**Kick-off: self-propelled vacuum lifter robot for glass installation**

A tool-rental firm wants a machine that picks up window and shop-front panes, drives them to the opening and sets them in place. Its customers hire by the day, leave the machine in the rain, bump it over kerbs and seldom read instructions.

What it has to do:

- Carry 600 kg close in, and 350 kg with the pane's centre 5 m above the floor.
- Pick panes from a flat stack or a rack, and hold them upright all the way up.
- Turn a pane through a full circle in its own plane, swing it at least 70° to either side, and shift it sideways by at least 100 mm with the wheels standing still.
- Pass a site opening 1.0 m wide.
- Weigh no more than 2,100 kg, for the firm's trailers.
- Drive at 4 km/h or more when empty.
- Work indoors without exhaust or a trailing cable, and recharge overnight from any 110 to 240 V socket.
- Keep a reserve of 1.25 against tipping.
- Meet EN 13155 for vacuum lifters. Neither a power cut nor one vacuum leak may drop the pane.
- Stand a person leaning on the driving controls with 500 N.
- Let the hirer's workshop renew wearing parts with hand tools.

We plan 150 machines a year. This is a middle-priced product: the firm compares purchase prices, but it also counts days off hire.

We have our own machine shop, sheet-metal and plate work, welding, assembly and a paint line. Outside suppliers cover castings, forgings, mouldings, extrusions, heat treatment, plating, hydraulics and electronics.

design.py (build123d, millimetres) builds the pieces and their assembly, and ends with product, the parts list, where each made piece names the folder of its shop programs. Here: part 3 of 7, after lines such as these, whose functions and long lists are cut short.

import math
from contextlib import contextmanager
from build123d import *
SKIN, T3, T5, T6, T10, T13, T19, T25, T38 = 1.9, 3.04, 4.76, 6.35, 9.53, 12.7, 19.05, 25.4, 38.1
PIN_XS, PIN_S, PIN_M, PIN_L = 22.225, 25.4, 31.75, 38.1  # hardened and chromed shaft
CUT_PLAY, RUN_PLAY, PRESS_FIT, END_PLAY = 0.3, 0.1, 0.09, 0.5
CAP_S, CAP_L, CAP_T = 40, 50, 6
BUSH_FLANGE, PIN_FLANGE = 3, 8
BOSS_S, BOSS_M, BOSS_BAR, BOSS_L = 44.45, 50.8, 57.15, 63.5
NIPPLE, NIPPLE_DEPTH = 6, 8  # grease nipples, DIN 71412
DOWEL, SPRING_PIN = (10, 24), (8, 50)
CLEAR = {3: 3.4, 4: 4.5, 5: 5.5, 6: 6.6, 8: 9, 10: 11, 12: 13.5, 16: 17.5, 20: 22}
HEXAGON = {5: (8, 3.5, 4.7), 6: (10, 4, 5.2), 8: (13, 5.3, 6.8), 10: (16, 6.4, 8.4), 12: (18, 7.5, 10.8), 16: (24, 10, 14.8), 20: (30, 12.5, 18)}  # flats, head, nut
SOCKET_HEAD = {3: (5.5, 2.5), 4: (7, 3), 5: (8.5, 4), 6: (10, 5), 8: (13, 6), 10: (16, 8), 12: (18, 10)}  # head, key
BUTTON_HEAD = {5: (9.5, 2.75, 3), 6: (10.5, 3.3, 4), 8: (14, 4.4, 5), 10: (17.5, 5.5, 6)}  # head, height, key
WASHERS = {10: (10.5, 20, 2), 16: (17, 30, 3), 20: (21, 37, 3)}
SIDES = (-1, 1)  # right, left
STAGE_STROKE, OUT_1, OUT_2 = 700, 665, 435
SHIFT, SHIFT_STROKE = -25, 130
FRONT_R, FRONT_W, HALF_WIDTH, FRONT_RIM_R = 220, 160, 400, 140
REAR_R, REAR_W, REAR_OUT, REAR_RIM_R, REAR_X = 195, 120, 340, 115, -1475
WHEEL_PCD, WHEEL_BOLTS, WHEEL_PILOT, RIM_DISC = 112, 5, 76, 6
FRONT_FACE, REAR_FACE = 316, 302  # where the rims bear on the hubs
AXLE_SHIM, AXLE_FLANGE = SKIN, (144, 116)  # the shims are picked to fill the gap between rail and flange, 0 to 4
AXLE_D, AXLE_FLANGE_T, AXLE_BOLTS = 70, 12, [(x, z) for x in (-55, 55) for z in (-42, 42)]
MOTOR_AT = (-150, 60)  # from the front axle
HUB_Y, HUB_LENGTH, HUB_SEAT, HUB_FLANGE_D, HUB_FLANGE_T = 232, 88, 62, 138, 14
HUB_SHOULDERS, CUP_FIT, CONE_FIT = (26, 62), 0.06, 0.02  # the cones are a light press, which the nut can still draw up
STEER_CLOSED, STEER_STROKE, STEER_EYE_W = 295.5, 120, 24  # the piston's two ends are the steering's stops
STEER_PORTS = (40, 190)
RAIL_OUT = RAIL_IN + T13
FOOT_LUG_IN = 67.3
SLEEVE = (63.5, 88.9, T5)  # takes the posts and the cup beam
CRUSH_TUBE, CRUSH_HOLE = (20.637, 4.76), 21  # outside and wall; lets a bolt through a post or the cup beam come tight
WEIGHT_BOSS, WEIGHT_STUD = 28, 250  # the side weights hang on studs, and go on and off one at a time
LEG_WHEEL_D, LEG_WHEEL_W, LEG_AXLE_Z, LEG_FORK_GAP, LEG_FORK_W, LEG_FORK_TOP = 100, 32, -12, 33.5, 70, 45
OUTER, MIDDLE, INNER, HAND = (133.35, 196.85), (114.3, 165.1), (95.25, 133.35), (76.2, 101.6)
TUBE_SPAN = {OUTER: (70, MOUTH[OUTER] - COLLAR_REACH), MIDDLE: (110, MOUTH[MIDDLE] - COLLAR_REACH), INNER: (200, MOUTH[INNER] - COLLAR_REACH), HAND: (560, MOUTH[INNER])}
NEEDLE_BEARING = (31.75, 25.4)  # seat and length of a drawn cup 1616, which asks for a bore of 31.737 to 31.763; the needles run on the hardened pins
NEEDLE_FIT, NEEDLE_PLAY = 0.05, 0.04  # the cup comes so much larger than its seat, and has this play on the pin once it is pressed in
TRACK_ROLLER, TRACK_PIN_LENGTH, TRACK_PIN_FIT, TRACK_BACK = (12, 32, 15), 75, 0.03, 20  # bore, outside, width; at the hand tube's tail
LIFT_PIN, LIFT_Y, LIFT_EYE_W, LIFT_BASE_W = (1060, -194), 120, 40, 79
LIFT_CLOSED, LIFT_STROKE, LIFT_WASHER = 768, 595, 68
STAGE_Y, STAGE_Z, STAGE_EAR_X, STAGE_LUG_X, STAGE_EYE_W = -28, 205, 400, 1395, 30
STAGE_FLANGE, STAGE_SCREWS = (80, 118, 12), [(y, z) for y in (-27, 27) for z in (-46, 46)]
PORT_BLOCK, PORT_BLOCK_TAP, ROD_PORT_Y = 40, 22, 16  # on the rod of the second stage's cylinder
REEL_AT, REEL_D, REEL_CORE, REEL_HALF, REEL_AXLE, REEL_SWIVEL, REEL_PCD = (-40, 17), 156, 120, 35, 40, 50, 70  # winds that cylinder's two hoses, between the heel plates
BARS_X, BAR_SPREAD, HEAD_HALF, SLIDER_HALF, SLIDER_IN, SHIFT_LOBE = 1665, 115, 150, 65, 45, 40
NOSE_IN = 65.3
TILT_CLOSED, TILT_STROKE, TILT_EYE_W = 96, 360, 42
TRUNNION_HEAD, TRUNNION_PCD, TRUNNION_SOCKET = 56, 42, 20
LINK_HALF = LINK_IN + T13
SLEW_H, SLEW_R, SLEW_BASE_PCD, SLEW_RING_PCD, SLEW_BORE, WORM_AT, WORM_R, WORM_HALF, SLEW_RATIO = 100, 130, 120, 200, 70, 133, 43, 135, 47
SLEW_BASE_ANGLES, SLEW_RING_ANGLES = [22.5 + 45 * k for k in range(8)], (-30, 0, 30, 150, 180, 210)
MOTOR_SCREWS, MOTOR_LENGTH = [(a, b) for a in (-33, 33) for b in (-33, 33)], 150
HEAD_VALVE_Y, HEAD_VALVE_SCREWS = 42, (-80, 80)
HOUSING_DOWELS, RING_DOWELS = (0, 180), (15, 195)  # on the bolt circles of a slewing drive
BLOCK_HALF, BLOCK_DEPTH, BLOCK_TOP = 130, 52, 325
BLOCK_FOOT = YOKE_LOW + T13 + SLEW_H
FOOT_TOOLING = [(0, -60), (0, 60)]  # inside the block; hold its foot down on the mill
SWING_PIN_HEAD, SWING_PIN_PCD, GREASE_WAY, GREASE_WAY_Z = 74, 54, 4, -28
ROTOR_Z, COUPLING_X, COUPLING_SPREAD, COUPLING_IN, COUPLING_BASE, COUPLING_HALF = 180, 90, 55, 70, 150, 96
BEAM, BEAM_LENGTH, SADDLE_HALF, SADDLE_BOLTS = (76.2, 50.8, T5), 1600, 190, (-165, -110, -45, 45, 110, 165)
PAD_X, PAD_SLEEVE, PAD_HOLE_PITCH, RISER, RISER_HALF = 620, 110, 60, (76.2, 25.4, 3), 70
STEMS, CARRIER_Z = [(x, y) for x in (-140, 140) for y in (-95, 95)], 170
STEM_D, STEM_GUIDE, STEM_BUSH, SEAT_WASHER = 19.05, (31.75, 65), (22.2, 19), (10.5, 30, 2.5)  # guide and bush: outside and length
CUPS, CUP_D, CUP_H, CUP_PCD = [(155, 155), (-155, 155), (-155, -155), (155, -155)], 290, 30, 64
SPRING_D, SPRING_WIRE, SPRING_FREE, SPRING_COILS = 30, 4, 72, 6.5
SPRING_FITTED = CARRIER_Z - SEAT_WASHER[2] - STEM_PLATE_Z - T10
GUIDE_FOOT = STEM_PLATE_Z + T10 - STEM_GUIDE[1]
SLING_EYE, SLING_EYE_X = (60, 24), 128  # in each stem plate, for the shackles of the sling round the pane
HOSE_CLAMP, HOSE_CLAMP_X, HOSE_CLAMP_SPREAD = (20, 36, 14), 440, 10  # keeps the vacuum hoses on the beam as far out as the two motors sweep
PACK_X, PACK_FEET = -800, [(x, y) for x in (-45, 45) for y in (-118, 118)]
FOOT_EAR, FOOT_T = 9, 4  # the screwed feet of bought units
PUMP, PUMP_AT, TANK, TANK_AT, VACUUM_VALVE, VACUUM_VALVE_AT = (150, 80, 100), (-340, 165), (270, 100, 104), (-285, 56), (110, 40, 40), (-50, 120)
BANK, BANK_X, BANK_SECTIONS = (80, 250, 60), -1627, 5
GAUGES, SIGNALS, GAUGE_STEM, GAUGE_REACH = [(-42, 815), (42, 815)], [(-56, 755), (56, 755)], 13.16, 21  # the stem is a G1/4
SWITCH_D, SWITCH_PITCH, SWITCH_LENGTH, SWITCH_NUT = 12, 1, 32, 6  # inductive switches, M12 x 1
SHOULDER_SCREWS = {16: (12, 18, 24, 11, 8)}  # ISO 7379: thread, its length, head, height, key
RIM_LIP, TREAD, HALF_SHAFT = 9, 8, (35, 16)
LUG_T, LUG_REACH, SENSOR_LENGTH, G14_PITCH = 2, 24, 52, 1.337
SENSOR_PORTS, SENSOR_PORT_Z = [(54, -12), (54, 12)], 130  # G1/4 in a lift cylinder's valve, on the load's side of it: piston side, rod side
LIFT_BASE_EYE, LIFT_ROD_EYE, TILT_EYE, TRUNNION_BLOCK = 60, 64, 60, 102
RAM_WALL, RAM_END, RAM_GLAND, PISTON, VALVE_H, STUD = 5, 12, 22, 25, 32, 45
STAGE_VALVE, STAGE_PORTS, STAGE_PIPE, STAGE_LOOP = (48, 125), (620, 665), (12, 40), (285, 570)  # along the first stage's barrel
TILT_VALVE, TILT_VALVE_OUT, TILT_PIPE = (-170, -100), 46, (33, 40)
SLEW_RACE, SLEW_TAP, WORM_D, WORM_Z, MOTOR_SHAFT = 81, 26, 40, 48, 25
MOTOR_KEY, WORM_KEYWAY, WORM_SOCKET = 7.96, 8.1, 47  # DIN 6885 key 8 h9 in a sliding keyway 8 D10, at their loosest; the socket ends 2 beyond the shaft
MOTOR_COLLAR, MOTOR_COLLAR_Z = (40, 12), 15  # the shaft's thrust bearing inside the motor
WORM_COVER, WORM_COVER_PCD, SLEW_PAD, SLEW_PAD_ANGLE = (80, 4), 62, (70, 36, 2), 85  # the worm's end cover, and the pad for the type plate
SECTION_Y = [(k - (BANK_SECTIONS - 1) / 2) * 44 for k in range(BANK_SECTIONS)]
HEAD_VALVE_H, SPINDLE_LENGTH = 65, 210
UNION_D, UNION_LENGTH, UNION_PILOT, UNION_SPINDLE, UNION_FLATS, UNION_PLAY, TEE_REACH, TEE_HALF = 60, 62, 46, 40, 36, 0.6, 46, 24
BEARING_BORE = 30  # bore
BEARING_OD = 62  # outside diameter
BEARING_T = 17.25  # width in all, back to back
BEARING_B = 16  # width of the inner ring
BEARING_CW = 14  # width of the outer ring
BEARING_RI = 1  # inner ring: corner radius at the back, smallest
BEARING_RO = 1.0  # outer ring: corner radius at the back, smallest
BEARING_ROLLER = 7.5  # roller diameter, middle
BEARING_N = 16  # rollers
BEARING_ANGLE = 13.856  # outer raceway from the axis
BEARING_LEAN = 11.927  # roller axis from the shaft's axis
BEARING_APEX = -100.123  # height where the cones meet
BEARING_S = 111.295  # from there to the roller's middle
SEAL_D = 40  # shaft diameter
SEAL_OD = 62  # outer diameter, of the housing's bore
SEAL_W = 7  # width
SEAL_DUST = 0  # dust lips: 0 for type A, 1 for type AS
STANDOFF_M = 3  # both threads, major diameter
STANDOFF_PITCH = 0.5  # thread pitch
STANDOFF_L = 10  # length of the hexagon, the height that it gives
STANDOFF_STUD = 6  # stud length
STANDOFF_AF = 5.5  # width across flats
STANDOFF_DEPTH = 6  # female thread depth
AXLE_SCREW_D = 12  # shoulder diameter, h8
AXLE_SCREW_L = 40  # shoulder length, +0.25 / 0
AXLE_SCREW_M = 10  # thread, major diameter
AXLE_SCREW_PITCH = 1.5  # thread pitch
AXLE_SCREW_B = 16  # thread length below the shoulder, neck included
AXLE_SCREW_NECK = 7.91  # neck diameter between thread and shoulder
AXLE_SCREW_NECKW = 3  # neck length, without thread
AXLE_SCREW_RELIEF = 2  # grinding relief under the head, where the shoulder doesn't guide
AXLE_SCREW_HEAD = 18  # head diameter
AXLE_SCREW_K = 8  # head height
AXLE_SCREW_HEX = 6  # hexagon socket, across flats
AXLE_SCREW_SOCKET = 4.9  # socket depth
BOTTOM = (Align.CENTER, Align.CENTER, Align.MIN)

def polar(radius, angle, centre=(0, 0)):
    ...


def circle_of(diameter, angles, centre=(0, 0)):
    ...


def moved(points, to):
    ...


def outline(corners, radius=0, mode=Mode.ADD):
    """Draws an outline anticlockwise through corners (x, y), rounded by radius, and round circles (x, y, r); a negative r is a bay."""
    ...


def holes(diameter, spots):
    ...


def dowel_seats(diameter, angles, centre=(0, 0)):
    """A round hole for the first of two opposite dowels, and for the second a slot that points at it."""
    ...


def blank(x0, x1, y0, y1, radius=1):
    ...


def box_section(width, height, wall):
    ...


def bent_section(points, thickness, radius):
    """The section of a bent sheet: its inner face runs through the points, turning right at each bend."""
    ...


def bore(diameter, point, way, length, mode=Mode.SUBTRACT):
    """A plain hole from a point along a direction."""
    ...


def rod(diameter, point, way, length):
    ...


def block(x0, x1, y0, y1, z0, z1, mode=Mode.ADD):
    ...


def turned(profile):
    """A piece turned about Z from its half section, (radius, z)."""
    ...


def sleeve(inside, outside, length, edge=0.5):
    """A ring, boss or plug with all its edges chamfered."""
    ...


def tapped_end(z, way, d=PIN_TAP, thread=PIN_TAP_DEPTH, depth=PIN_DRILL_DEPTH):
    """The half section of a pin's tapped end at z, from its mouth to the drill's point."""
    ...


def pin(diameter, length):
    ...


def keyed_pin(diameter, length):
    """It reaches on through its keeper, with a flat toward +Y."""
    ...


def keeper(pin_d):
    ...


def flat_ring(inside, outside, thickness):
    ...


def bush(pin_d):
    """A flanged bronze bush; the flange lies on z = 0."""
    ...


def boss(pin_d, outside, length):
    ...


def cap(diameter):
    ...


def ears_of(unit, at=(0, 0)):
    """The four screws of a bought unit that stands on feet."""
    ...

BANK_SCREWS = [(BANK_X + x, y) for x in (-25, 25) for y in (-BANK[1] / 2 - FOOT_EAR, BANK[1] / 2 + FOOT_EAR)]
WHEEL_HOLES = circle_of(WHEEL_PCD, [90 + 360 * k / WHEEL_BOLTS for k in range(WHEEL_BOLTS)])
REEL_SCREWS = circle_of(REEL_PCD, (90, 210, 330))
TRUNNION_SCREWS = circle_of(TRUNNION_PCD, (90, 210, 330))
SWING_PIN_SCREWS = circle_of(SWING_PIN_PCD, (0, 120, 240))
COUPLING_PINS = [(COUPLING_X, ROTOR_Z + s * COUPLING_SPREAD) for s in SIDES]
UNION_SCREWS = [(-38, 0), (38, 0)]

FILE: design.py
def make_bolt_ring():
    with BuildPart() as ring:
        with BuildSketch():
            Circle(78)
            holes(CLEAR[12], circle_of(SLEW_BASE_PCD, SLEW_BASE_ANGLES))
        extrude(amount=T5)
    return ring.part


def flanged_pin(diameter, length, head, middle=((0, PIN_FLANGE),)):
    r = diameter / 2
    return turned([(0, -length), (r - 1, -length), (r, 1 - length), (r, 0), (head / 2, 0), (head / 2, PIN_FLANGE - 1), (head / 2 - 1, PIN_FLANGE), *middle])


def make_swing_pin_blank():
    return flanged_pin(PIN_M, 62, SWING_PIN_HEAD, tapped_end(PIN_FLANGE, -1, NIPPLE, NIPPLE_DEPTH, PIN_FLANGE - GREASE_WAY_Z + GREASE_WAY))


def make_swing_pin():
    with BuildPart() as swing_pin:
        add(make_swing_pin_blank())
        for x, y in SWING_PIN_SCREWS:
            bore(CLEAR[8], (x, y, 0), (0, 0, 1), PIN_FLANGE)
        bore(GREASE_WAY, (0, -PIN_M, GREASE_WAY_Z), (0, 1, 0), 2 * PIN_M)
    return swing_pin.part


def make_trunnion_pin_blank():
    return flanged_pin(PIN_S, T13 + TRUNNION_SOCKET, TRUNNION_HEAD)


def make_trunnion_pin():
    with BuildPart() as trunnion:
        add(make_trunnion_pin_blank())
        for x, y in TRUNNION_SCREWS:
            bore(CLEAR[6], (x, y, 0), (0, 0, 1), PIN_FLANGE)
    return trunnion.part


def make_block_foot():
    with BuildPart() as foot:
        with BuildSketch():
            outline([(0, 0, 116), (BLOCK_DEPTH - 2, BLOCK_HALF - 2, 8), (2 - BLOCK_DEPTH, BLOCK_HALF - 2, 8), (0, 0, 116), (2 - BLOCK_DEPTH, 2 - BLOCK_HALF, 8), (BLOCK_DEPTH - 2, 2 - BLOCK_HALF, 8)])
            holes(CLEAR[12], circle_of(SLEW_RING_PCD, SLEW_RING_ANGLES))
            dowel_seats(SLEW_RING_PCD, RING_DOWELS)
            holes(60, [(0, 0)])
            holes(CLEAR[6], FOOT_TOOLING)
        extrude(amount=T13)
    return foot.part


def make_block_side():
    with BuildPart() as side:
        with BuildSketch():
            blank(-BLOCK_DEPTH, BLOCK_DEPTH, BLOCK_FOOT + T13, BLOCK_TOP)
            holes(44, [(0, z) for z in (25, 130, 235)])
        extrude(amount=T6)
    return side.part


def make_block_face():
    with BuildPart() as face:
        with BuildSketch():
            blank(T6 - BLOCK_HALF, BLOCK_HALF - T6, BLOCK_FOOT + T13, BLOCK_TOP)
            holes(90, [(0, ROTOR_Z), (0, 10)])
        extrude(amount=T6)
    return face.part


def make_block_rib():
    """Two of these back the coupling's lugs"""
    with BuildPart() as rib:
        with BuildSketch():
            RectangleRounded(2 * (BLOCK_DEPTH - T6), 2 * (BLOCK_HALF - T6), 1)
            holes(50, [(0, 0)])
        extrude(amount=T6)
    return rib.part


def make_block_lid():
    with BuildPart() as lid:
        with BuildSketch():
            RectangleRounded(2 * BLOCK_DEPTH, 2 * BLOCK_HALF, 3)
            holes(BOSS_M + CUT_PLAY, [(0, 0)])
        extrude(amount=T13)
    return lid.part


SWING_BOSS = 50


def make_swing_boss():
    return boss(PIN_M, BOSS_M, SWING_BOSS)


def make_coupling_lug():
    with BuildPart() as lug:
        with BuildSketch():
            outline([(BLOCK_DEPTH, ROTOR_Z - 105), (*COUPLING_PINS[0], 28), (*COUPLING_PINS[1], 28), (BLOCK_DEPTH, ROTOR_Z + 105)])
            holes(PIN_S + CUT_PLAY, COUPLING_PINS)
        extrude(amount=T13)
    return lug.part


def make_coupling_cheek():
    with BuildPart() as cheek:
        with BuildSketch():
            outline([(COUPLING_BASE, ROTOR_Z - 90), (COUPLING_BASE, ROTOR_Z + 90), (*COUPLING_PINS[1], 30), (*COUPLING_PINS[0], 30)])
            holes(PIN_S + CUT_PLAY, COUPLING_PINS)
        extrude(amount=T13)
    return cheek.part


def make_coupling_base():
    with BuildPart() as base:
        with BuildSketch():
            RectangleRounded(2 * COUPLING_HALF + 14, 194, 10)
            holes(CLEAR[12], circle_of(SLEW_BASE_PCD, SLEW_BASE_ANGLES))
            dowel_seats(SLEW_BASE_PCD, HOUSING_DOWELS)
            holes(UNION_PILOT + CUT_PLAY, [(0, 0)])
            holes(6, UNION_SCREWS)
        extrude(amount=T13)
    return base.part


# ================================================================ cup frame
HUB_SCREW_ANGLES = [a + 90 for a in SLEW_RING_ANGLES]
PAD_BOLTS = (-PAD_HOLE_PITCH / 2, PAD_HOLE_PITCH / 2)
CUP_SCREWS = [spot for centre in CUPS for spot in circle_of(CUP_PCD, (0, 120, 240), centre)]
MANIFOLD_SCREWS, BEAM_PORT_X, BEAM_PORT_D, UNION_HOLE, TEE_HOLE = [(-42, 0), (42, 0)], 225, 25, UNION_SPINDLE + 2, 20


def make_hub_flange():
    with BuildPart() as flange:
        with BuildSketch():
            outline([(0, 0, 116), (10 - SADDLE_HALF, 42, 10), (10 - SADDLE_HALF, -42, 10), (0, 0, 116), (SADDLE_HALF - 10, -42, 10), (SADDLE_HALF - 10, 42, 10)])
            holes(CLEAR[12], circle_of(SLEW_RING_PCD, HUB_SCREW_ANGLES))
            holes(10, [(x, 0) for x in SADDLE_BOLTS])
            dowel_seats(SLEW_RING_PCD, RING_DOWELS)
            RectangleRounded(UNION_SPINDLE + 2 * UNION_PLAY, UNION_FLATS + 2 * UNION_PLAY, 2, mode=Mode.SUBTRACT)  # drives the rotary union by its flats, without guiding it
        extrude(amount=T13)
    return flange.part


def make_cup_beam():
    with BuildPart() as beam:
        with BuildSketch(Plane.YZ):
            box_section(*BEAM)
        extrude(amount=BEAM_LENGTH / 2, both=True)
        for x in SADDLE_BOLTS:
            bore(CRUSH_HOLE, (x, 0, -BEAM[1]), (0, 0, 1), 2 * BEAM[1])
        for s in SIDES:
            for k in range(-5, 3):
                at = (s * (PAD_X + PAD_BOLTS[1] + k * PAD_HOLE_PITCH), 0, 0)
                bore(CLEAR[10], at, (0, 1, 0), BEAM[0])
                bore(18, at, (0, -1, 0), BEAM[0])  # a pad's screws pass through here and clamp the other wall
            bore(BEAM_PORT_D, (s * BEAM_PORT_X, -BEAM[0], 0), (0, 1, 0), 2 * BEAM[0])
            bore(6, (s * HOSE_CLAMP_X, 0, 0), (0, s, 0), BEAM[0])
        bore(UNION_HOLE, (0, 0, -BEAM[1] / 2), (0, 0, 1), BEAM[2])
        bore(BEAM_PORT_D, (0, -BEAM[0], 0), (0, 1, 0), 2 * BEAM[0])  # for the rotary union's tees
    return beam.part


def make_saddle():
    half = BEAM[0] / 2 + 0.3
    with BuildPart() as saddle:
        with BuildSketch(Plane.YZ):
            bent_section([(-half, 3), (-half, BEAM[1]), (half, BEAM[1]), (half, 3)], T6, 7)
        extrude(amount=SADDLE_HALF, both=True)
        for x in SADDLE_BOLTS:
            bore(CLEAR[10], (x, 0, BEAM[1]), (0, 0, 1), T6)
        bore(TEE_HOLE, (0, -BEAM[0], BEAM[1] / 2), (0, 1, 0), 2 * BEAM[0])
    return saddle.part


def make_pad_sleeve():
    with BuildPart() as pad:
        with BuildSketch(Plane.YZ):
            box_section(SLEEVE[1], SLEEVE[0], SLEEVE[2])
        extrude(amount=PAD_SLEEVE / 2, both=True)
        for x in PAD_BOLTS:
            bore(CLEAR[10], (x, 0, 0), (0, -1, 0), SLEEVE[1])
            bore(18, (x, 0, 0), (0, 1, 0), SLEEVE[1])
    return pad.part


def make_riser():
    with BuildPart() as riser:
        with BuildSketch(Plane.YZ):
            box_section(*RISER)
        extrude(amount=RISER_HALF, both=True)
    return riser.part


def make_stem_plate():
    with BuildPart() as plate:
        with BuildSketch():
            (x, y), waist = STEMS[-1], 140
            outline([(x, y, 26), (0, 50 + waist, -waist), (-x, y, 26), (-x, -y, 26), (0, -50 - waist, -waist), (x, -y, 26)])
            holes(STEM_GUIDE[0] + CUT_PLAY, STEMS)
            with Locations(*[(s * SLING_EYE_X, 0) for s in SIDES]):
                SlotOverall(*SLING_EYE, rotation=90, mode=Mode.SUBTRACT)
        extrude(amount=T10)
    return plate.part


def make_cup_carrier():
    with BuildPart() as carrier:
        with BuildSketch():
            outline([(*at, 52) for at in CUPS])
            holes(CLEAR[10], STEMS)
            holes(CLEAR[8], CUP_SCREWS)
            holes(22, CUPS)
            holes(6, MANIFOLD_SCREWS)
        extrude(amount=T10)
    return carrier.part


def make_stem_guide():
    return sleeve(STEM_BUSH[0], *STEM_GUIDE)


def make_stem():
    return pin(STEM_D, CARRIER_Z - SEAT_WASHER[2] - GUIDE_FOOT)


def make_stem_spring():
    return sleeve(SPRING_D - 2 * SPRING_WIRE, SPRING_D, SPRING_FITTED, 0)


# ================================================================ pins, caps and bushes
STAGE_PIN_HALF = STAGE_EYE_W / 2 + END_PLAY + T13
HEEL_HALF = OUTER[0] / 2 + T13 + T10
LIFT_PIN_HALF = LIFT_Y + LIFT_EYE_W / 2 + END_PLAY + T6


def make_pivot_pin():
    return keyed_pin(PIN_L, 2 * HEEL_HALF)


def make_foot_pin():
    return keyed_pin(PIN_M, RAIL_OUT - FOOT_LUG_IN)


def cross_pinned(part):
    """With a hole for a spring pin through its middle, along Y."""
    size = part.bounding_box().size
    with BuildPart() as drilled:
        add(part)
        bore(SPRING_PIN[0], (0, -size.Y, size.Z / 2), (0, 1, 0), 2 * size.Y)
    return drilled.part


def make_lift_pin_blank():
    return pin(PIN_M, 2 * LIFT_PIN_HALF)


def make_lift_pin():
    return cross_pinned(make_lift_pin_blank())


def make_lift_washer():
    return flat_ring(PIN_M + CUT_PLAY, LIFT_WASHER, T6)


def make_outer_roller_pin():
    return pin(PIN_S, OUTER[0] + 2 * T13)


def make_middle_roller_pin():
    return pin(PIN_S, MIDDLE[0] + 2 * T13)


def make_inner_roller_pin():
    return pin(PIN_S, INNER[0] + 2 * T13)


def make_stage_pin():
    return pin(PIN_S, 2 * STAGE_PIN_HALF)


def make_guide_bar():
    return pin(PIN_L, 2 * HEAD_HALF)


def make_head_bar():
    return keyed_pin(PIN_M, 2 * HEAD_HALF)


def make_rocker_pin():
    return keyed_pin(PIN_S, 2 * (NOSE_IN + T13))


def make_knee_pin():
    return keyed_pin(PIN_M, 2 * LINK_HALF)


def make_coupling_pin():
    return pin(PIN_S, 2 * COUPLING_HALF)


def make_small_cap():
    return cap(CAP_S)


def make_large_cap():
    return cap(CAP_L)


def make_small_keeper():
    return keeper(PIN_S)


def make_medium_keeper():
    return keeper(PIN_M)


def make_knee_keeper():
    return keeper(PIN_M)


def make_large_keeper():
    return keeper(PIN_L)


def make_small_bush():
    return bush(PIN_S)


def make_medium_bush():
    return bush(PIN_M)


def make_large_bush():
    return bush(PIN_L)


# ================================================================ bought: screws and nuts
def hexagon(flats, z0, z1):
    with BuildSketch(Plane.XY.offset(z0), mode=Mode.PRIVATE) as six:
        RegularPolygon(flats / 2, 6, major_radius=False)
    extrude(six.sketch, amount=z1 - z0)


def shank(d, length, top=0):
    return [(0, -length), (d / 2 - 0.6, -length), (d / 2, 0.6 - length), (d / 2, top)]


def socketed(profile, key, top, depth):
    with BuildPart() as screw:
        add(turned(profile))
        with BuildSketch(Plane.XY.offset(top)):
            RegularPolygon(key / 2, 6, major_radius=False)
        extrude(amount=-depth, mode=Mode.SUBTRACT)
    return screw.part


def make_hex_screw(d, length):
    with BuildPart() as screw:
        add(turned([*shank(d, length), (0, 0)]))
        hexagon(HEXAGON[d][0], 0, HEXAGON[d][1])
    return screw.part


def make_cap_screw(d, length):
    head, key = SOCKET_HEAD[d]
    return socketed([*shank(d, length), (head / 2, 0), (head / 2, 0.9 * d), (head / 2 - 0.1 * d, d), (0, d)], key, d, 0.55 * d)


def make_button_screw(d, length):
    head, height, key = BUTTON_HEAD[d]
    return socketed([*shank(d, length), (head / 2, 0), (head / 2, 0.15 * height), (0.4 * head, 0.6 * height), (0.62 * key, height), (0, height)], key, height, 0.6 * height)


def make_shoulder_screw(d, length):
    thread, reach, head, height, key = SHOULDER_SCREWS[d]
    r = d / 2 - 0.02
    return socketed([*shank(thread, length + reach, -length), (r, -length), (r, 0), (head / 2, 0), (head / 2, height - 1), (head / 2 - 1, height), (0, height)], key, height, 0.6 * height)


def make_nut(d, insert=False):
    flats, _, height = HEXAGON[d]
    with BuildPart() as nut:
        hexagon(flats, 0, height)
        if insert:
            with Locations((0, 0, height)):
                Cone(0.47 * flats, 0.4 * flats, 0.3 * d, align=BOTTOM)
        bore(d, (0, 0, 0), (0, 0, 1), 2 * height)
    return nut.part


def make_washer(d):
    return sleeve(*WASHERS[d], 0)


def make_thin_nut():
    with BuildPart() as nut:
        hexagon(HEXAGON[SWITCH_D][0], 0, SWITCH_NUT)
        bore(SWITCH_D, (0, 0, 0), (0, 0, 1), SWITCH_NUT)
    return nut.part


def make_weight_stud():
    return turned([*shank(20, WEIGHT_STUD), (0, 0)])


def make_dowel_pin():
    return sleeve(0, *DOWEL, 1)


def make_track_pin():
    return sleeve(0, TRACK_ROLLER[0], TRACK_PIN_LENGTH, 1)


def make_spring_pin():
    d, length = SPRING_PIN
    with BuildPart() as slotted:
        add(turned([(d / 2 - 1.5, -length), (d / 2 - 0.4, -length), (d / 2, 2 - length), (d / 2, -2), (d / 2 - 0.4, 0), (d / 2 - 1.5, 0)]))
        block(0, d, -0.5, 0.5, -length, 0, Mode.SUBTRACT)
    return slotted.part


def make_seat_washer():
    return sleeve(*SEAT_WASHER, 0)


def make_ram_nut():
    return sleeve(35, 52, 8, 0)


def make_panel_nut():
    return sleeve(22, 29, 6, 0)

# ================================================================ bought: wheels and axle
def tyre(radius, width, rim, middle, blocks):
    """A ribbed tyre about Z, its ribs cut into so many blocks; middle is its mid plane."""
    half, shoulder = width / 2, 0.17 * width
    with BuildPart() as rubber:
        with BuildSketch(Plane.XZ):
            with Locations((0, middle)):
                Polygon((rim, 14 - half), (rim + RIM_LIP, 14 - half), (rim + RIM_LIP + 6, -half), (radius, -half), (radius, half), (rim + RIM_LIP + 6, half), (rim + RIM_LIP, half - 14), (rim, half - 14), align=None)
            fillet(vertices().group_by(Axis.X)[-1], shoulder)
            with Locations(*[(radius, middle + k * width / 4.5) for k in (-1, 0, 1)]):
                Rectangle(2 * TREAD, 6, mode=Mode.SUBTRACT)
        revolve(axis=Axis.Z)
        grooves = [Rot(0, 0, (k + (s > 0) / 2) * 360 / blocks) * Pos(radius + 4, 0, middle + s * (half / 2 + 2)) for s in SIDES for k in range(blocks)]
        if grooves:
            with Locations(*grooves):
                Box(2 * TREAD + 6, 7, half + 2, mode=Mode.SUBTRACT)
    return rubber.part


def rim(radius, width, middle):
    """A steel disc wheel, 5 bolts on 112; its hub face lies on z = 0."""
    low, high, wall = middle - width / 2 + 14, middle + width / 2 - 14, 4
    with BuildPart() as wheel:
        add(turned([(WHEEL_PILOT / 2, 0), (radius - 14, 0), (radius - 14, low + 12), (radius - wall, low - wall), (radius + RIM_LIP, low - wall), (radius + RIM_LIP, low), (radius, low), (radius, high), (radius + RIM_LIP, high),
                    (radius + RIM_LIP, high + wall), (radius - wall, high + wall), (radius - 8, (high + RIM_DISC) / 2), (radius - 20, (high + RIM_DISC) / 2 - 2), (radius - 28, RIM_DISC), (WHEEL_PILOT / 2, RIM_DISC)]))
        for x, y in WHEEL_HOLES:
            bore(CLEAR[12], (x, y, 0), (0, 0, 1), RIM_DISC)
    return wheel.part


FRONT_MIDDLE, REAR_MIDDLE = HALF_WIDTH - FRONT_W / 2 - FRONT_FACE, REAR_OUT - REAR_W / 2 - REAR_FACE


def make_front_tyre():
    return tyre(FRONT_R, FRONT_W, FRONT_RIM_R, FRONT_MIDDLE, 36)


def make_front_rim():
    return rim(FRONT_RIM_R, FRONT_W, FRONT_MIDDLE)


def make_rear_tyre():
    return tyre(REAR_R, REAR_W, REAR_RIM_R, REAR_MIDDLE, 0)


def make_rear_rim():
    return rim(REAR_RIM_R, REAR_W, REAR_MIDDLE)


def make_transaxle():
    """Differential, gear case, motor and brake, from the middle of the axle"""
    reach, (mx, mz), flange, (length, height) = FRONT_FACE - HALF_SHAFT[1] - 2, MOTOR_AT, RAIL_OUT + AXLE_SHIM, AXLE_FLANGE
    with BuildPart() as axle:
        rod(AXLE_D, (0, -reach, 0), (0, 1, 0), 2 * reach)
        rod(130, (0, -40, 0), (0, 1, 0), 120)
        with BuildSketch(Plane.XZ.offset(-145)):
            outline([(0, 0, 88), (mx, mz, 88)])
        extrude(amount=70)
        rod(165, (mx, -105, mz), (0, 1, 0), 180)
        rod(130, (mx, -150, mz), (0, 1, 0), 45)
        block(mx - 100, mx - 60, -90, 20, mz - 25, mz + 40)  # terminal box
        for s in SIDES:
            block(-length / 2, length / 2, s * flange, s * (flange + AXLE_FLANGE_T), -height / 2, height / 2)
            bore(HALF_SHAFT[0] + RUN_PLAY, (0, s * reach, 0), (0, -s, 0), 200)
            for x, z in AXLE_BOLTS:
                bore(CLEAR[12], (x, s * flange, z), (0, s, 0), AXLE_FLANGE_T)
    return axle.part


def make_half_shaft():
    shaft, flange = HALF_SHAFT
    with BuildPart() as half:
        add(turned([(0, -200), (shaft / 2, -200), (shaft / 2, -flange), (HUB_FLANGE_D / 2, -flange), (HUB_FLANGE_D / 2, 0), (WHEEL_PILOT / 2 - 0.1, 0), (WHEEL_PILOT / 2 - 0.1, 24), (30, 34), (0, 34)]))
        for x, y in WHEEL_HOLES:
            bore(12, (x, y, 0), (0, 0, -1), flange)
    return half.part


def make_bearing_cup():
    slope = math.tan(math.radians(BEARING_ANGLE))
    with BuildPart() as ring:
        Cylinder(BEARING_OD / 2, BEARING_CW, align=(Align.CENTER, Align.CENTER, Align.MIN))
        fillet(ring.edges().filter_by(GeomType.CIRCLE).sort_by(Axis.Z)[0], BEARING_RO)
        Cone(0.04 - BEARING_APEX * slope, 0.04 + (BEARING_CW - BEARING_APEX) * slope, BEARING_CW, align=(Align.CENTER, Align.CENTER, Align.MIN), mode=Mode.SUBTRACT)
    return ring.part


def make_bearing_cone():
    half = math.radians(BEARING_ANGLE - BEARING_LEAN)  # the roller's own taper
    slope = math.tan(math.radians(BEARING_LEAN) - half)
    long = 0.68 * BEARING_B
    low, high = BEARING_T - 0.87 * BEARING_B, BEARING_T - 0.19 * BEARING_B  # the raceway lies between two ribs
    r_low, r_high = (low - BEARING_APEX) * slope + 0.05, (high - BEARING_APEX) * slope + 0.05
    cage = (BEARING_BORE + BEARING_OD) / 4 + 0.2 * BEARING_ROLLER
    flare = 0.41 * BEARING_B * math.tan(math.radians(BEARING_LEAN))
    with BuildPart() as ring:
        with Locations((0, 0, (low + high) / 2)):
            Cone(cage - flare, cage + flare, 0.82 * BEARING_B)
            Cone(cage - flare - 0.12 * BEARING_ROLLER, cage + flare - 0.12 * BEARING_ROLLER, 0.82 * BEARING_B, mode=Mode.SUBTRACT)
        with Locations(*[Rot(0, 0, 360 * k / BEARING_N) * Pos(0, 0, BEARING_APEX) * Rot(0, BEARING_LEAN, 0) * Pos(0, 0, BEARING_S) for k in range(BEARING_N)]):
            Cone((BEARING_S - long / 2) * math.tan(half), (BEARING_S + long / 2) * math.tan(half), long)
        with BuildSketch(Plane.XZ):
            Polygon((BEARING_BORE / 2, BEARING_T - BEARING_B), (r_low + 0.12 * BEARING_ROLLER, BEARING_T - BEARING_B), (r_low + 0.12 * BEARING_ROLLER, low), (r_low, low), (r_high, high),
                    (r_high + 0.35 * BEARING_ROLLER, high), (r_high + 0.35 * BEARING_ROLLER, BEARING_T), (BEARING_BORE / 2, BEARING_T), align=None)
        revolve(axis=Axis.Z)
        fillet(ring.edges().filter_by(GeomType.CIRCLE).group_by(Axis.Z)[-1].sort_by(SortBy.RADIUS)[0], BEARING_RI)
    return ring.part


def make_hub_seal():
    r, h, w = SEAL_D / 2, (SEAL_OD - SEAL_D) / 2, SEAL_W  # h is the room between shaft and housing
    ring = [(0.93, 0), (1, 0.1), (1, 0.9), (0.93, 1), (0.76, 1), (0.72, 0.95), (0.72, 0.28)]
    # the lip touches the shaft at 0.72 of the width: steep (45 deg) on the oil side, shallow (25 deg) on the air side
    lip = [(0.3, 0.28), (0.25, 0.42), (0.3, 0.56), (0.3, 0.76), (0.36, 0.8), (0.36, 0.88), (0.3, 0.95), (0.23, 0.95), (0, 0.72), (0.205, 0.28), (0.22, 0)]
    with BuildPart() as seal:
        with BuildSketch(Plane.XZ):
            with BuildLine():
                Polyline(*[(r + a * h, b * w) for a, b in ring], *[(r + a * w, b * w) for a, b in lip], close=True)
            make_face()
            with Locations((r + 0.34 * w, 0.66 * w)):
                Circle(0.07 * w)  # the garter spring, in its groove, a little to the air side of the edge
            if SEAL_DUST:
                with BuildLine():
                    Polyline(*[(r + a * w, b * w) for a, b in [(0.25, 0.02), (0.25, 0.2), (0, 0.1), (0, 0.04)]], close=True)
                make_face()
        revolve(axis=Axis.Z)
    return seal.part


def make_needle_bearing():
    """Cup, needles and seals as one ring"""
    seat, length = NEEDLE_BEARING
    return sleeve(PIN_S + NEEDLE_PLAY, seat + NEEDLE_FIT, length)


def make_track_roller_hub():
    bore_d, outside, width = TRACK_ROLLER
    r, race, washer = (bore_d + 0.02) / 2, 0.3 * outside, 0.36 * outside
    return turned([(r, 0), (washer, 0), (washer, 1.5), (race, 1.5), (race, width - 1.5), (washer, width - 1.5), (washer, width), (r, width)])


def make_track_roller_ring():
    _, outside, width = TRACK_ROLLER
    race, washer, rim, play = 0.3 * outside + 0.03, 0.36 * outside + 0.2, outside / 2, 1.5 + RUN_PLAY
    return turned([(washer, 0.5), (rim - 0.5, 0.5), (rim, 1), (rim, width - 1), (rim - 0.5, width - 0.5), (washer, width - 0.5), (washer, width - play), (race, width - play), (race, play), (washer, play)])


def make_stem_bush():
    return sleeve(STEM_D + 0.06, *STEM_BUSH, 0.3)


def make_standoff():
    up, down = (Align.CENTER, Align.CENTER, Align.MIN), (Align.CENTER, Align.CENTER, Align.MAX)
    with BuildPart() as standoff:
        Cylinder(0.59 * STANDOFF_AF, STANDOFF_L, align=up)
        chamfer(standoff.edges().filter_by(GeomType.CIRCLE), 0.08 * STANDOFF_AF)  # turned ends, which cut the hexagon's corners
        with BuildSketch():
            RegularPolygon(STANDOFF_AF / 2, 6, major_radius=False, rotation=30)
        extrude(amount=STANDOFF_L, mode=Mode.INTERSECT)
        with Locations((0, 0, STANDOFF_L)):
            Cylinder(STANDOFF_M / 2, STANDOFF_DEPTH, align=down, mode=Mode.SUBTRACT)  # female thread, at its major diameter
        Cylinder(STANDOFF_M / 2 - 0.65 * STANDOFF_PITCH, 1.5 * STANDOFF_PITCH, align=down)  # undercut
        with Locations((0, 0, -1.5 * STANDOFF_PITCH)):
            Cylinder(STANDOFF_M / 2, STANDOFF_STUD - 1.5 * STANDOFF_PITCH, align=down)  # stud
        chamfer(standoff.edges().group_by(Axis.Z)[0], 0.6 * STANDOFF_PITCH)
    return standoff.part


def make_axle_screw():
    down = (Align.CENTER, Align.CENTER, Align.MAX)
    with BuildPart() as screw:
        with Locations((0, 0, AXLE_SCREW_L + AXLE_SCREW_K)):
            Cylinder(AXLE_SCREW_HEAD / 2, AXLE_SCREW_K, align=down)
        chamfer(screw.edges().group_by(Axis.Z)[-1], 0.04 * AXLE_SCREW_HEAD)
        with BuildSketch(Plane.XY.offset(AXLE_SCREW_L + AXLE_SCREW_K)):
            RegularPolygon(AXLE_SCREW_HEX / 2, 6, major_radius=False)
        extrude(amount=-AXLE_SCREW_SOCKET, mode=Mode.SUBTRACT)
        with Locations((0, 0, AXLE_SCREW_L)):
            Cylinder(0.47 * AXLE_SCREW_D, AXLE_SCREW_RELIEF, align=down)
        with Locations((0, 0, AXLE_SCREW_L - AXLE_SCREW_RELIEF)):
            Cylinder(AXLE_SCREW_D / 2, AXLE_SCREW_L - AXLE_SCREW_RELIEF, align=down)  # the ground shoulder
        chamfer(screw.edges().group_by(Axis.Z)[0], 0.03 * AXLE_SCREW_D)
        Cylinder(AXLE_SCREW_NECK / 2, AXLE_SCREW_NECKW, align=down)
        with Locations((0, 0, -AXLE_SCREW_NECKW)):
            Cylinder(AXLE_SCREW_M / 2, AXLE_SCREW_B - AXLE_SCREW_NECKW, align=down)  # the thread, at its major diameter
        chamfer(screw.edges().group_by(Axis.Z)[0], 0.6 * AXLE_SCREW_PITCH)
    return screw.part


def make_hub_cap():
    """Its bead is drawn as large as it is moulded, so that it presses in the hub."""
    r = (HUB_SEAT - CUP_FIT) / 2
    return turned([(r - 3.5, -8), (r - 0.5, -8), (r + 0.5, -5), (r + 0.5, -3), (r, -2), (r, 0), (r + 2, 0), (r + 2, 2), (r - 1, 2), (r - 3, 23), (r - 8, 27), (0, 27), (0, 24), (r - 9, 24), (r - 6, 21), (r - 3.5, 0)])


def make_leg_wheel():
    r, half = LEG_WHEEL_D / 2, LEG_WHEEL_W / 2
    return turned([(6.05, -half), (14, -half), (16, 6 - half), (r - 14, 6 - half), (r - 12, 1 - half), (r - 4, 1 - half), (r, 5 - half), (r, half - 5), (r - 4, half - 1), (r - 12, half - 1), (r - 14, half - 6), (16, half - 6), (14, half), (6.05, half)])


# ================================================================ bought: hydraulics
LIFT_RAM, STAGE_RAM, SHIFT_RAM, TILT_RAM, STEER_RAM = (63, 40, LIFT_STROKE), (50, 30, STAGE_STROKE), (50, 25, SHIFT_STROKE), (80, 40, TILT_STROKE), (32, 20, STEER_STROKE)  # bore, rod, stroke
STAGE_CLOSED = STAGE_LUG_X - STAGE_EAR_X
INNER_CLOSED = TUBE_SPAN[INNER][0] - T13 - TUBE_SPAN[MIDDLE][0]
SHIFT_CLOSED = HEAD_HALF - T19 - SHIFT_STROKE / 2 - SLIDER_IN
LIFT_BASE_NIPPLE, LIFT_ROD_NIPPLE, TILT_ROD_NIPPLE = (-LIFT_BASE_EYE / 2, 0, 0), (-LIFT_ROD_EYE / 2, 0, LIFT_CLOSED), (-TILT_EYE / 2, 0, TILT_CLOSED)
TRUNNION_NIPPLES = [(-TRUNNION_BLOCK / 2, s * (NOSE_IN - 18), 0) for s in SIDES]


def ram_length(ram):
    return RAM_END + PISTON + ram[2] + RAM_GLAND


def ram_barrel(ram, base, front):
    """A cylinder's barrel along Z, without its ports."""
    inner, outer, gland, floor = ram[0] / 2, ram[0] / 2 + RAM_WALL, (ram[1] + RUN_PLAY) / 2, base + RAM_END
    end = floor + PISTON + ram[2]
    add(turned([(0, base), (outer - 2, base), (outer, base + 2), (outer, front - 1), (outer - 1, front), (gland, front), (gland, end), (inner, end), (inner, floor), (0, floor)]))


def ram_rod(ram, base, end):
    """Its piston and rod, drawn closed."""
    piston, floor = (ram[0] - RUN_PLAY) / 2, base + RAM_END
    add(turned([(0, floor), (piston, floor), (piston, floor + PISTON), (ram[1] / 2, floor + PISTON), (ram[1] / 2, end), (0, end)]))


def ram_eye(z, neck, pin_d, outside, width):
    rod(outside, (0, -width / 2, z), (0, 1, 0), width)
    block(-0.3 * outside, 0.3 * outside, -0.4 * min(width, outside), 0.4 * min(width, outside), z, neck)
    bore(pin_d + RUN_PLAY, (0, -width / 2, z), (0, 1, 0), width)


def ram_valve(ram, z0, z1, front):
    """The counterbalance valve on a barrel, and its pipe to the gland."""
    skin = ram[0] / 2 + RAM_WALL
    block(skin - 3, skin + VALVE_H, -22, 22, z0, z1)
    rod(10, (skin + 10, 0, z1), (0, 0, 1), front - z1)
    rod(18, (skin - 2, 0, front), (1, 0, 0), 22)


def make_lift_barrel():
    with BuildPart() as barrel:
        ram_barrel(LIFT_RAM, 40, LIFT_CLOSED - 55)
        ram_eye(0, 41, PIN_M, LIFT_BASE_EYE, LIFT_BASE_W)
        bore(NIPPLE, LIFT_BASE_NIPPLE, (1, 0, 0), NIPPLE_DEPTH)
        ram_valve(LIFT_RAM, SENSOR_PORT_Z, 210, LIFT_CLOSED - 90)
        for x, y in SENSOR_PORTS:
            bore(GAUGE_STEM, (x, y, SENSOR_PORT_Z), (0, 0, 1), 14)
    return barrel.part


def make_lift_rod():
    with BuildPart() as piston:
        ram_rod(LIFT_RAM, 40, LIFT_CLOSED - 26)
        ram_eye(LIFT_CLOSED, LIFT_CLOSED - 28, PIN_M, LIFT_ROD_EYE, LIFT_EYE_W)
        bore(NIPPLE, LIFT_ROD_NIPPLE, (1, 0, 0), NIPPLE_DEPTH)
    return piston.part


def make_pressure_sensor():
    with BuildPart() as sensor:
        add(turned([*shank(GAUGE_STEM, 12), (9, 0), (9, 38), (6, 38), (6, SENSOR_LENGTH), (0, SENSOR_LENGTH)]))
        hexagon(19, 0, 9)
    return sensor.part


def make_port_plug():
    return socketed([*shank(GAUGE_STEM, 12), (9.5, 0), (9.5, 5), (0, 5)], 6, 5, 6)


def make_stage_barrel():
    """Its counterbalance valve is flanged on the base, straight over the piston side's port. The feed and the pilot pipe come from the hoses' block;
    the loop of hose in the feed lies ahead of the valve, and holds no load."""
    skin, (x, y), gland_port = STAGE_RAM[0] / 2 + RAM_WALL, STAGE_PIPE, 40 + ram_length(STAGE_RAM) - RAM_GLAND
    with BuildPart() as barrel:
        ram_barrel(STAGE_RAM, 48, STAGE_CLOSED - 70)
        ram_eye(0, 49, PIN_S, 48, STAGE_EYE_W)
        block(-22, 22, skin - 3, skin + VALVE_H, *STAGE_VALVE)
        block(-22, skin + 22, skin - 3, y + 10, *STAGE_PORTS)
        block(skin - 3, skin + 22, -18, y + 10, *STAGE_PORTS)
        for across_, start, end in ((-x, STAGE_VALVE[1], gland_port), (x, STAGE_VALVE[1], STAGE_LOOP[0]), (x, STAGE_LOOP[1], STAGE_PORTS[0])):
            rod(10, (across_, y, start), (0, 0, 1), end - start)
        rod(18, (-x, skin - 4, gland_port), (0, 1, 0), 24)
    return barrel.part


def make_stage_rod():
    with BuildPart() as piston:
        ram_rod(STAGE_RAM, 48, STAGE_CLOSED - 20)
        ram_eye(STAGE_CLOSED, STAGE_CLOSED - 22, PIN_S, 48, STAGE_EYE_W)
    return piston.part


def make_inner_barrel():
    """Fed through its rod"""
    width, height, thick = STAGE_FLANGE
    with BuildPart() as barrel:
        ram_barrel(STAGE_RAM, -ram_length(STAGE_RAM), 30)
        with BuildSketch():
            RectangleRounded(width, height, 10)
            holes(CLEAR[10], STAGE_SCREWS)
            holes(STAGE_RAM[0], [(0, 0)])
        extrude(amount=thick)
    return barrel.part


def make_inner_rod():
    """It ends in a block with the two ports and the counterbalance valve"""
    with BuildPart() as piston:
        ram_rod(STAGE_RAM, -ram_length(STAGE_RAM), INNER_CLOSED)
        with BuildSketch(Plane.XY.offset(INNER_CLOSED)):
            RectangleRounded(*STAGE_FLANGE[:2], 10)
        extrude(amount=-PORT_BLOCK)
        for x, y in STAGE_SCREWS:
            bore(10, (x, y, INNER_CLOSED), (0, 0, -1), PORT_BLOCK_TAP)
        for s in SIDES:
            bore(GAUGE_STEM, (s * ROD_PORT_Y, 0, INNER_CLOSED), (0, 0, -1), 14)
    return piston.part


def make_reel_stand():
    """Spring case, axle and swivel, along Z from the drum's middle"""
    face, hub = OUTER[0] / 2, REEL_HALF + END_PLAY
    with BuildPart() as stand:
        add(turned([(0, 2 - face), (REEL_SWIVEL / 2, 2 - face), (REEL_SWIVEL / 2, -hub), (REEL_AXLE / 2, -hub), (REEL_AXLE / 2, hub), (REEL_CORE / 2 + 10, hub), (REEL_CORE / 2 + 10, face), (0, face)]))
        for x, y in REEL_SCREWS:
            bore(8, (x, y, face), (0, 0, -1), 16)
    return stand.part


def make_reel_drum():
    hole, core, rim, inside = (REEL_AXLE + RUN_PLAY) / 2, REEL_CORE / 2, REEL_D / 2, REEL_HALF - 2
    return turned([(hole, -REEL_HALF), (rim, -REEL_HALF), (rim, -inside), (core, -inside), (core, inside), (rim, inside), (rim, REEL_HALF), (hole, REEL_HALF)])


def make_shift_barrel():
    with BuildPart() as barrel:
        ram_barrel(SHIFT_RAM, -ram_length(SHIFT_RAM), 0)
        add(sleeve(SHIFT_RAM[1] + RUN_PLAY, 35, T13 + 8, 0))
    return barrel.part


def make_shift_rod():
    with BuildPart() as piston:
        ram_rod(SHIFT_RAM, -ram_length(SHIFT_RAM), SHIFT_CLOSED)
        rod(16, (0, 0, SHIFT_CLOSED), (0, 0, 1), STUD)
    return piston.part


def make_tilt_barrel():
    half, base = NOSE_IN - END_PLAY, -ram_length(TILT_RAM)
    with BuildPart() as barrel:
        ram_barrel(TILT_RAM, base, 30)
        with BuildSketch(Plane.XY.offset(-RAM_GLAND)):
            RectangleRounded(TRUNNION_BLOCK, 2 * half, 14)
            holes(TILT_RAM[0], [(0, 0)])
        extrude(amount=2 * RAM_GLAND)
        for s, nipple in zip(SIDES, TRUNNION_NIPPLES):
            bore(PIN_S + RUN_PLAY, (0, s * half, 0), (0, -s, 0), TRUNNION_SOCKET)
            bore(NIPPLE, nipple, (1, 0, 0), NIPPLE_DEPTH)
        ram_valve(TILT_RAM, *TILT_VALVE, -RAM_GLAND - 10)
        block(TILT_PIPE[0] - 8, TILT_RAM[0] / 2 + RAM_WALL + VALVE_H, 34, TILT_VALVE_OUT, *TILT_VALVE)
        block(TILT_RAM[0] / 2 + 2, TILT_RAM[0] / 2 + RAM_WALL + VALVE_H, 0, TILT_VALVE_OUT, *TILT_VALVE)
        rod(10, (*TILT_PIPE, TILT_VALVE[0]), (0, 0, -1), TILT_VALVE[0] - base - RAM_END)  # steel pipe to the piston side
        rod(14, (0.8 * TILT_PIPE[0], 0.8 * TILT_PIPE[1], base + RAM_END), (*TILT_PIPE, 0), 17)
    return barrel.part


def make_tilt_rod():
    with BuildPart() as piston:
        ram_rod(TILT_RAM, -ram_length(TILT_RAM), TILT_CLOSED - 42)
        ram_eye(TILT_CLOSED, TILT_CLOSED - 43, PIN_M, TILT_EYE, TILT_EYE_W)
        bore(NIPPLE, TILT_ROD_NIPPLE, (1, 0, 0), NIPPLE_DEPTH)
    return piston.part


def make_steering_barrel():
    with BuildPart() as barrel:
        ram_barrel(STEER_RAM, 27, STEER_CLOSED - 45)
        ram_eye(0, 28, 16, 32, STEER_EYE_W)
        for z in STEER_PORTS:
            rod(20, (0, 18, z), (0, 1, 0), 16)
    return barrel.part


def make_steering_rod():
    with BuildPart() as piston:
        ram_rod(STEER_RAM, 27, STEER_CLOSED - 13)
        ram_eye(STEER_CLOSED, STEER_CLOSED - 14, 16, 32, STEER_EYE_W)
    return piston.part


SLEW_RING_HOLES = circle_of(SLEW_RING_PCD, range(0, 360, 30))
SLEW_GEAR_R = WORM_AT - WORM_D / 2 - END_PLAY


def make_slew_housing():
    """Its base lies on z = 0; the worm lies along Y behind the axis, and takes its motor from -Y."""
    race, rim_top = SLEW_RACE - RUN_PLAY, SLEW_H - 16
    with BuildPart() as housing:
        add(turned([(SLEW_BORE / 2, 0), (88, 0), (92, 8), (SLEW_R - 8, 8), (SLEW_R, 16), (SLEW_R, rim_top - 4), (SLEW_R - 4, rim_top), (SLEW_BORE / 2, rim_top)]))
        rod(2 * WORM_R, (-WORM_AT, -WORM_HALF, WORM_Z), (0, 1, 0), 2 * WORM_HALF)
        block(-WORM_AT - WORM_R, WORM_R - WORM_AT, -WORM_HALF, 25 - WORM_HALF, WORM_Z - WORM_R, WORM_Z + WORM_R)
        with BuildSketch(Plane.XY.offset(WORM_Z)):
            outline([(-WORM_AT, 0), (-WORM_AT, WORM_HALF - 5), polar(SLEW_R - 2, 100), polar(SLEW_RACE + 10, 135)])  # web between the worm's barrel and the ring's
        extrude(amount=WORM_R - 13, both=True)
        rod(WORM_COVER[0], (-WORM_AT, WORM_HALF, WORM_Z), (0, 1, 0), WORM_COVER[1])
        for x, z in circle_of(WORM_COVER_PCD, range(45, 360, 90), (-WORM_AT, WORM_Z)):
            rod(10, (x, WORM_HALF + WORM_COVER[1], z), (0, 1, 0), 4)
        with Locations(Rot(0, 0, SLEW_PAD_ANGLE) * Pos(SLEW_R + SLEW_PAD[2], 0, WORM_Z)):
            Box(10, *SLEW_PAD[:2], align=(Align.MAX, Align.CENTER, Align.CENTER))
        add(turned([(race, 20 - RUN_PLAY), (SLEW_GEAR_R + 0.3, 20 - RUN_PLAY), (SLEW_GEAR_R + 0.3, SLEW_H), (race, SLEW_H)]), mode=Mode.SUBTRACT)
        bore(WORM_D + RUN_PLAY, (-WORM_AT, -WORM_HALF, WORM_Z), (0, 1, 0), 2 * WORM_HALF - 12)
        for x, y in circle_of(SLEW_BASE_PCD, SLEW_BASE_ANGLES):
            bore(12, (x, y, 0), (0, 0, 1), SLEW_TAP)
        for x, y in circle_of(SLEW_BASE_PCD, HOUSING_DOWELS):
            bore(DOWEL[0], (x, y, 0), (0, 0, 1), DOWEL[1] / 2 + 1)
        for a, b in MOTOR_SCREWS:
            bore(8, (a - WORM_AT, -WORM_HALF, WORM_Z + b), (0, 1, 0), 18)
    return housing.part


def make_slew_ring():
    with BuildPart() as ring:
        add(turned([(SLEW_RACE, 20), (SLEW_GEAR_R, 20), (SLEW_GEAR_R, SLEW_H - 7), (117, SLEW_H - 7), (117, SLEW_H), (SLEW_RACE, SLEW_H)]))
        for x, y in SLEW_RING_HOLES:
            bore(12, (x, y, SLEW_H), (0, 0, -1), SLEW_TAP)
        for x, y in circle_of(SLEW_RING_PCD, RING_DOWELS):
            bore(DOWEL[0], (x, y, SLEW_H), (0, 0, -1), DOWEL[1] / 2 + 1)
    return ring.part


def make_slew_worm():
    """Along Z from the motor's face."""
    with BuildPart() as worm:
        rod(WORM_D, (0, 0, -2), (0, 0, -1), 2 * WORM_HALF - 14.1)
        bore(MOTOR_SHAFT, (0, 0, 0), (0, 0, -1), WORM_SOCKET)
        block(-WORM_KEYWAY / 2, WORM_KEYWAY / 2, 0, MOTOR_SHAFT / 2 + 3.3, -40, 0, Mode.SUBTRACT)
    return worm.part


def make_orbital_motor():
    with BuildPart() as motor:
        with BuildSketch():
            RectangleRounded(2 * WORM_R - 2, 2 * WORM_R - 2, 8)
            holes(CLEAR[8], MOTOR_SCREWS)
        extrude(amount=12)
        rod(78, (0, 0, 12), (0, 0, 1), MOTOR_LENGTH - 12)
        block(-22, 22, 30, 48, 35, 105)  # ports
        for x, y in circle_of(58, range(0, 360, 72)):
            rod(12, (x, y, MOTOR_LENGTH), (0, 0, 1), 6)
        bore(MOTOR_SHAFT + RUN_PLAY, (0, 0, 0), (0, 0, 1), 70)
        bore(MOTOR_COLLAR[0] + RUN_PLAY, (0, 0, MOTOR_COLLAR_Z - RUN_PLAY), (0, 0, 1), MOTOR_COLLAR[1] + 2 * RUN_PLAY)
    return motor.part


def make_motor_shaft():
    with BuildPart() as shaft:
        rod(MOTOR_SHAFT - 0.02, (0, 0, -44.9), (0, 0, 1), 114.8)
        rod(MOTOR_COLLAR[0], (0, 0, MOTOR_COLLAR_Z), (0, 0, 1), MOTOR_COLLAR[1])
        block(-MOTOR_KEY / 2, MOTOR_KEY / 2, 0, MOTOR_SHAFT / 2 + 3, -38, -6)  # parallel key 8 x 7
    return shaft.part


def make_power_pack():
    """Motor, gear pump, relief valve and tank, along X"""
    with BuildPart() as pack:
        with BuildSketch():
            RectangleRounded(130, 266, 10)
            holes(CLEAR[8], PACK_FEET)
        extrude(amount=6)
        block(-45, 45, -75, 75, 6, 185)
        rod(130, (45, 0, 105), (1, 0, 0), 230)
        rod(190, (-45, 0, 105), (-1, 0, 0), 290)
        rod(42, (-270, 0, 190), (0, 0, 1), 35)
        block(130, 200, -25, 25, 160, 215)  # starter solenoid
    return pack.part


def make_valve_bank():
    depth, width, height = BANK
    with BuildPart() as bank:
        with BuildSketch():
            RectangleRounded(depth, width + 4 * FOOT_EAR, 4)
            holes(CLEAR[8], moved(BANK_SCREWS, (-BANK_X, 0)))
        extrude(amount=6)
        block(-depth / 2, depth / 2, -width / 2, width / 2, 6, height)
        block(-80, 4 - depth / 2, -190, -112, 45, 115)  # inlet section
        for z in (62, 98):
            rod(24, (-58, -190, z), (0, -1, 0), 22)  # relief valve and hand pump
        for y in SECTION_Y:
            rod(36, (-depth / 2, y, 32), (-1, 0, 0), 48)  # coils
            rod(8, (-28, y, height), (-0.25, 0, 1), 105)  # hand lever
            rod(8, (-28, y, height - 4), (0, 0, 1), 6)
            with Locations((-54, y, height + 106)):
                Sphere(13)
    return bank.part


def make_head_valves():
    """Two solenoid valves on one block, which stands on two feet."""
    low, high = HEAD_VALVE_SCREWS
    with BuildPart() as valves:
        block(low - 12, high + 12, -24, 24, 20, HEAD_VALVE_H)
        for x in HEAD_VALVE_SCREWS:
            rod(22, (x, 0, 0), (0, 0, 1), 20)
            bore(CLEAR[8], (x, 0, 0), (0, 0, 1), HEAD_VALVE_H)
        for x in (-51, -17, 17, 51):
            rod(30, (x, 24, 42), (0, 1, 0), 32)
            bore(12, (x, 6, HEAD_VALVE_H), (0, 0, -1), 2)  # plugged drillings
    return valves.part


# ================================================================ bought: vacuum
def feet(unit):
    with BuildSketch(mode=Mode.PRIVATE) as base:
        RectangleRounded(unit[0] + 4 * FOOT_EAR, unit[1], 4)
        holes(CLEAR[6], ears_of(unit))
    extrude(base.sketch, amount=FOOT_T)


def boxed(unit, radius=5):
    """A unit in a plain case, on feet."""
    with BuildPart() as case:
        feet(unit)
        with BuildSketch():
            RectangleRounded(unit[0], unit[1], radius)
        extrude(amount=unit[2])
        chamfer(case.edges().group_by(Axis.Z)[-1], 2)
    return case.part


def make_vacuum_pump():
    length, width, height = PUMP
    with BuildPart() as pump:
        feet(PUMP)
        rod(62, (-length / 2, 0, 33), (1, 0, 0), length - 60)
        block(length / 2 - 66, length / 2, -33, 33, 0, height - 22)
        rod(width - 6, (length / 2 - 37, 0, height - 22), (0, 0, 1), 22)  # diaphragm head
    return pump.part


def make_vacuum_tank():
    length, width, height = TANK
    with BuildPart() as tank:
        rod(width, (-length / 2, 0, height - width / 2), (1, 0, 0), length)
        fillet(tank.edges().filter_by(GeomType.CIRCLE), 25)
        feet(TANK)
        for s in SIDES:
            block(s * 70, s * 90, -30, 30, 0, 25)
        rod(30, (60, 0, height - 3), (0, 0, 1), 45)  # vacuum switch
    return tank.part
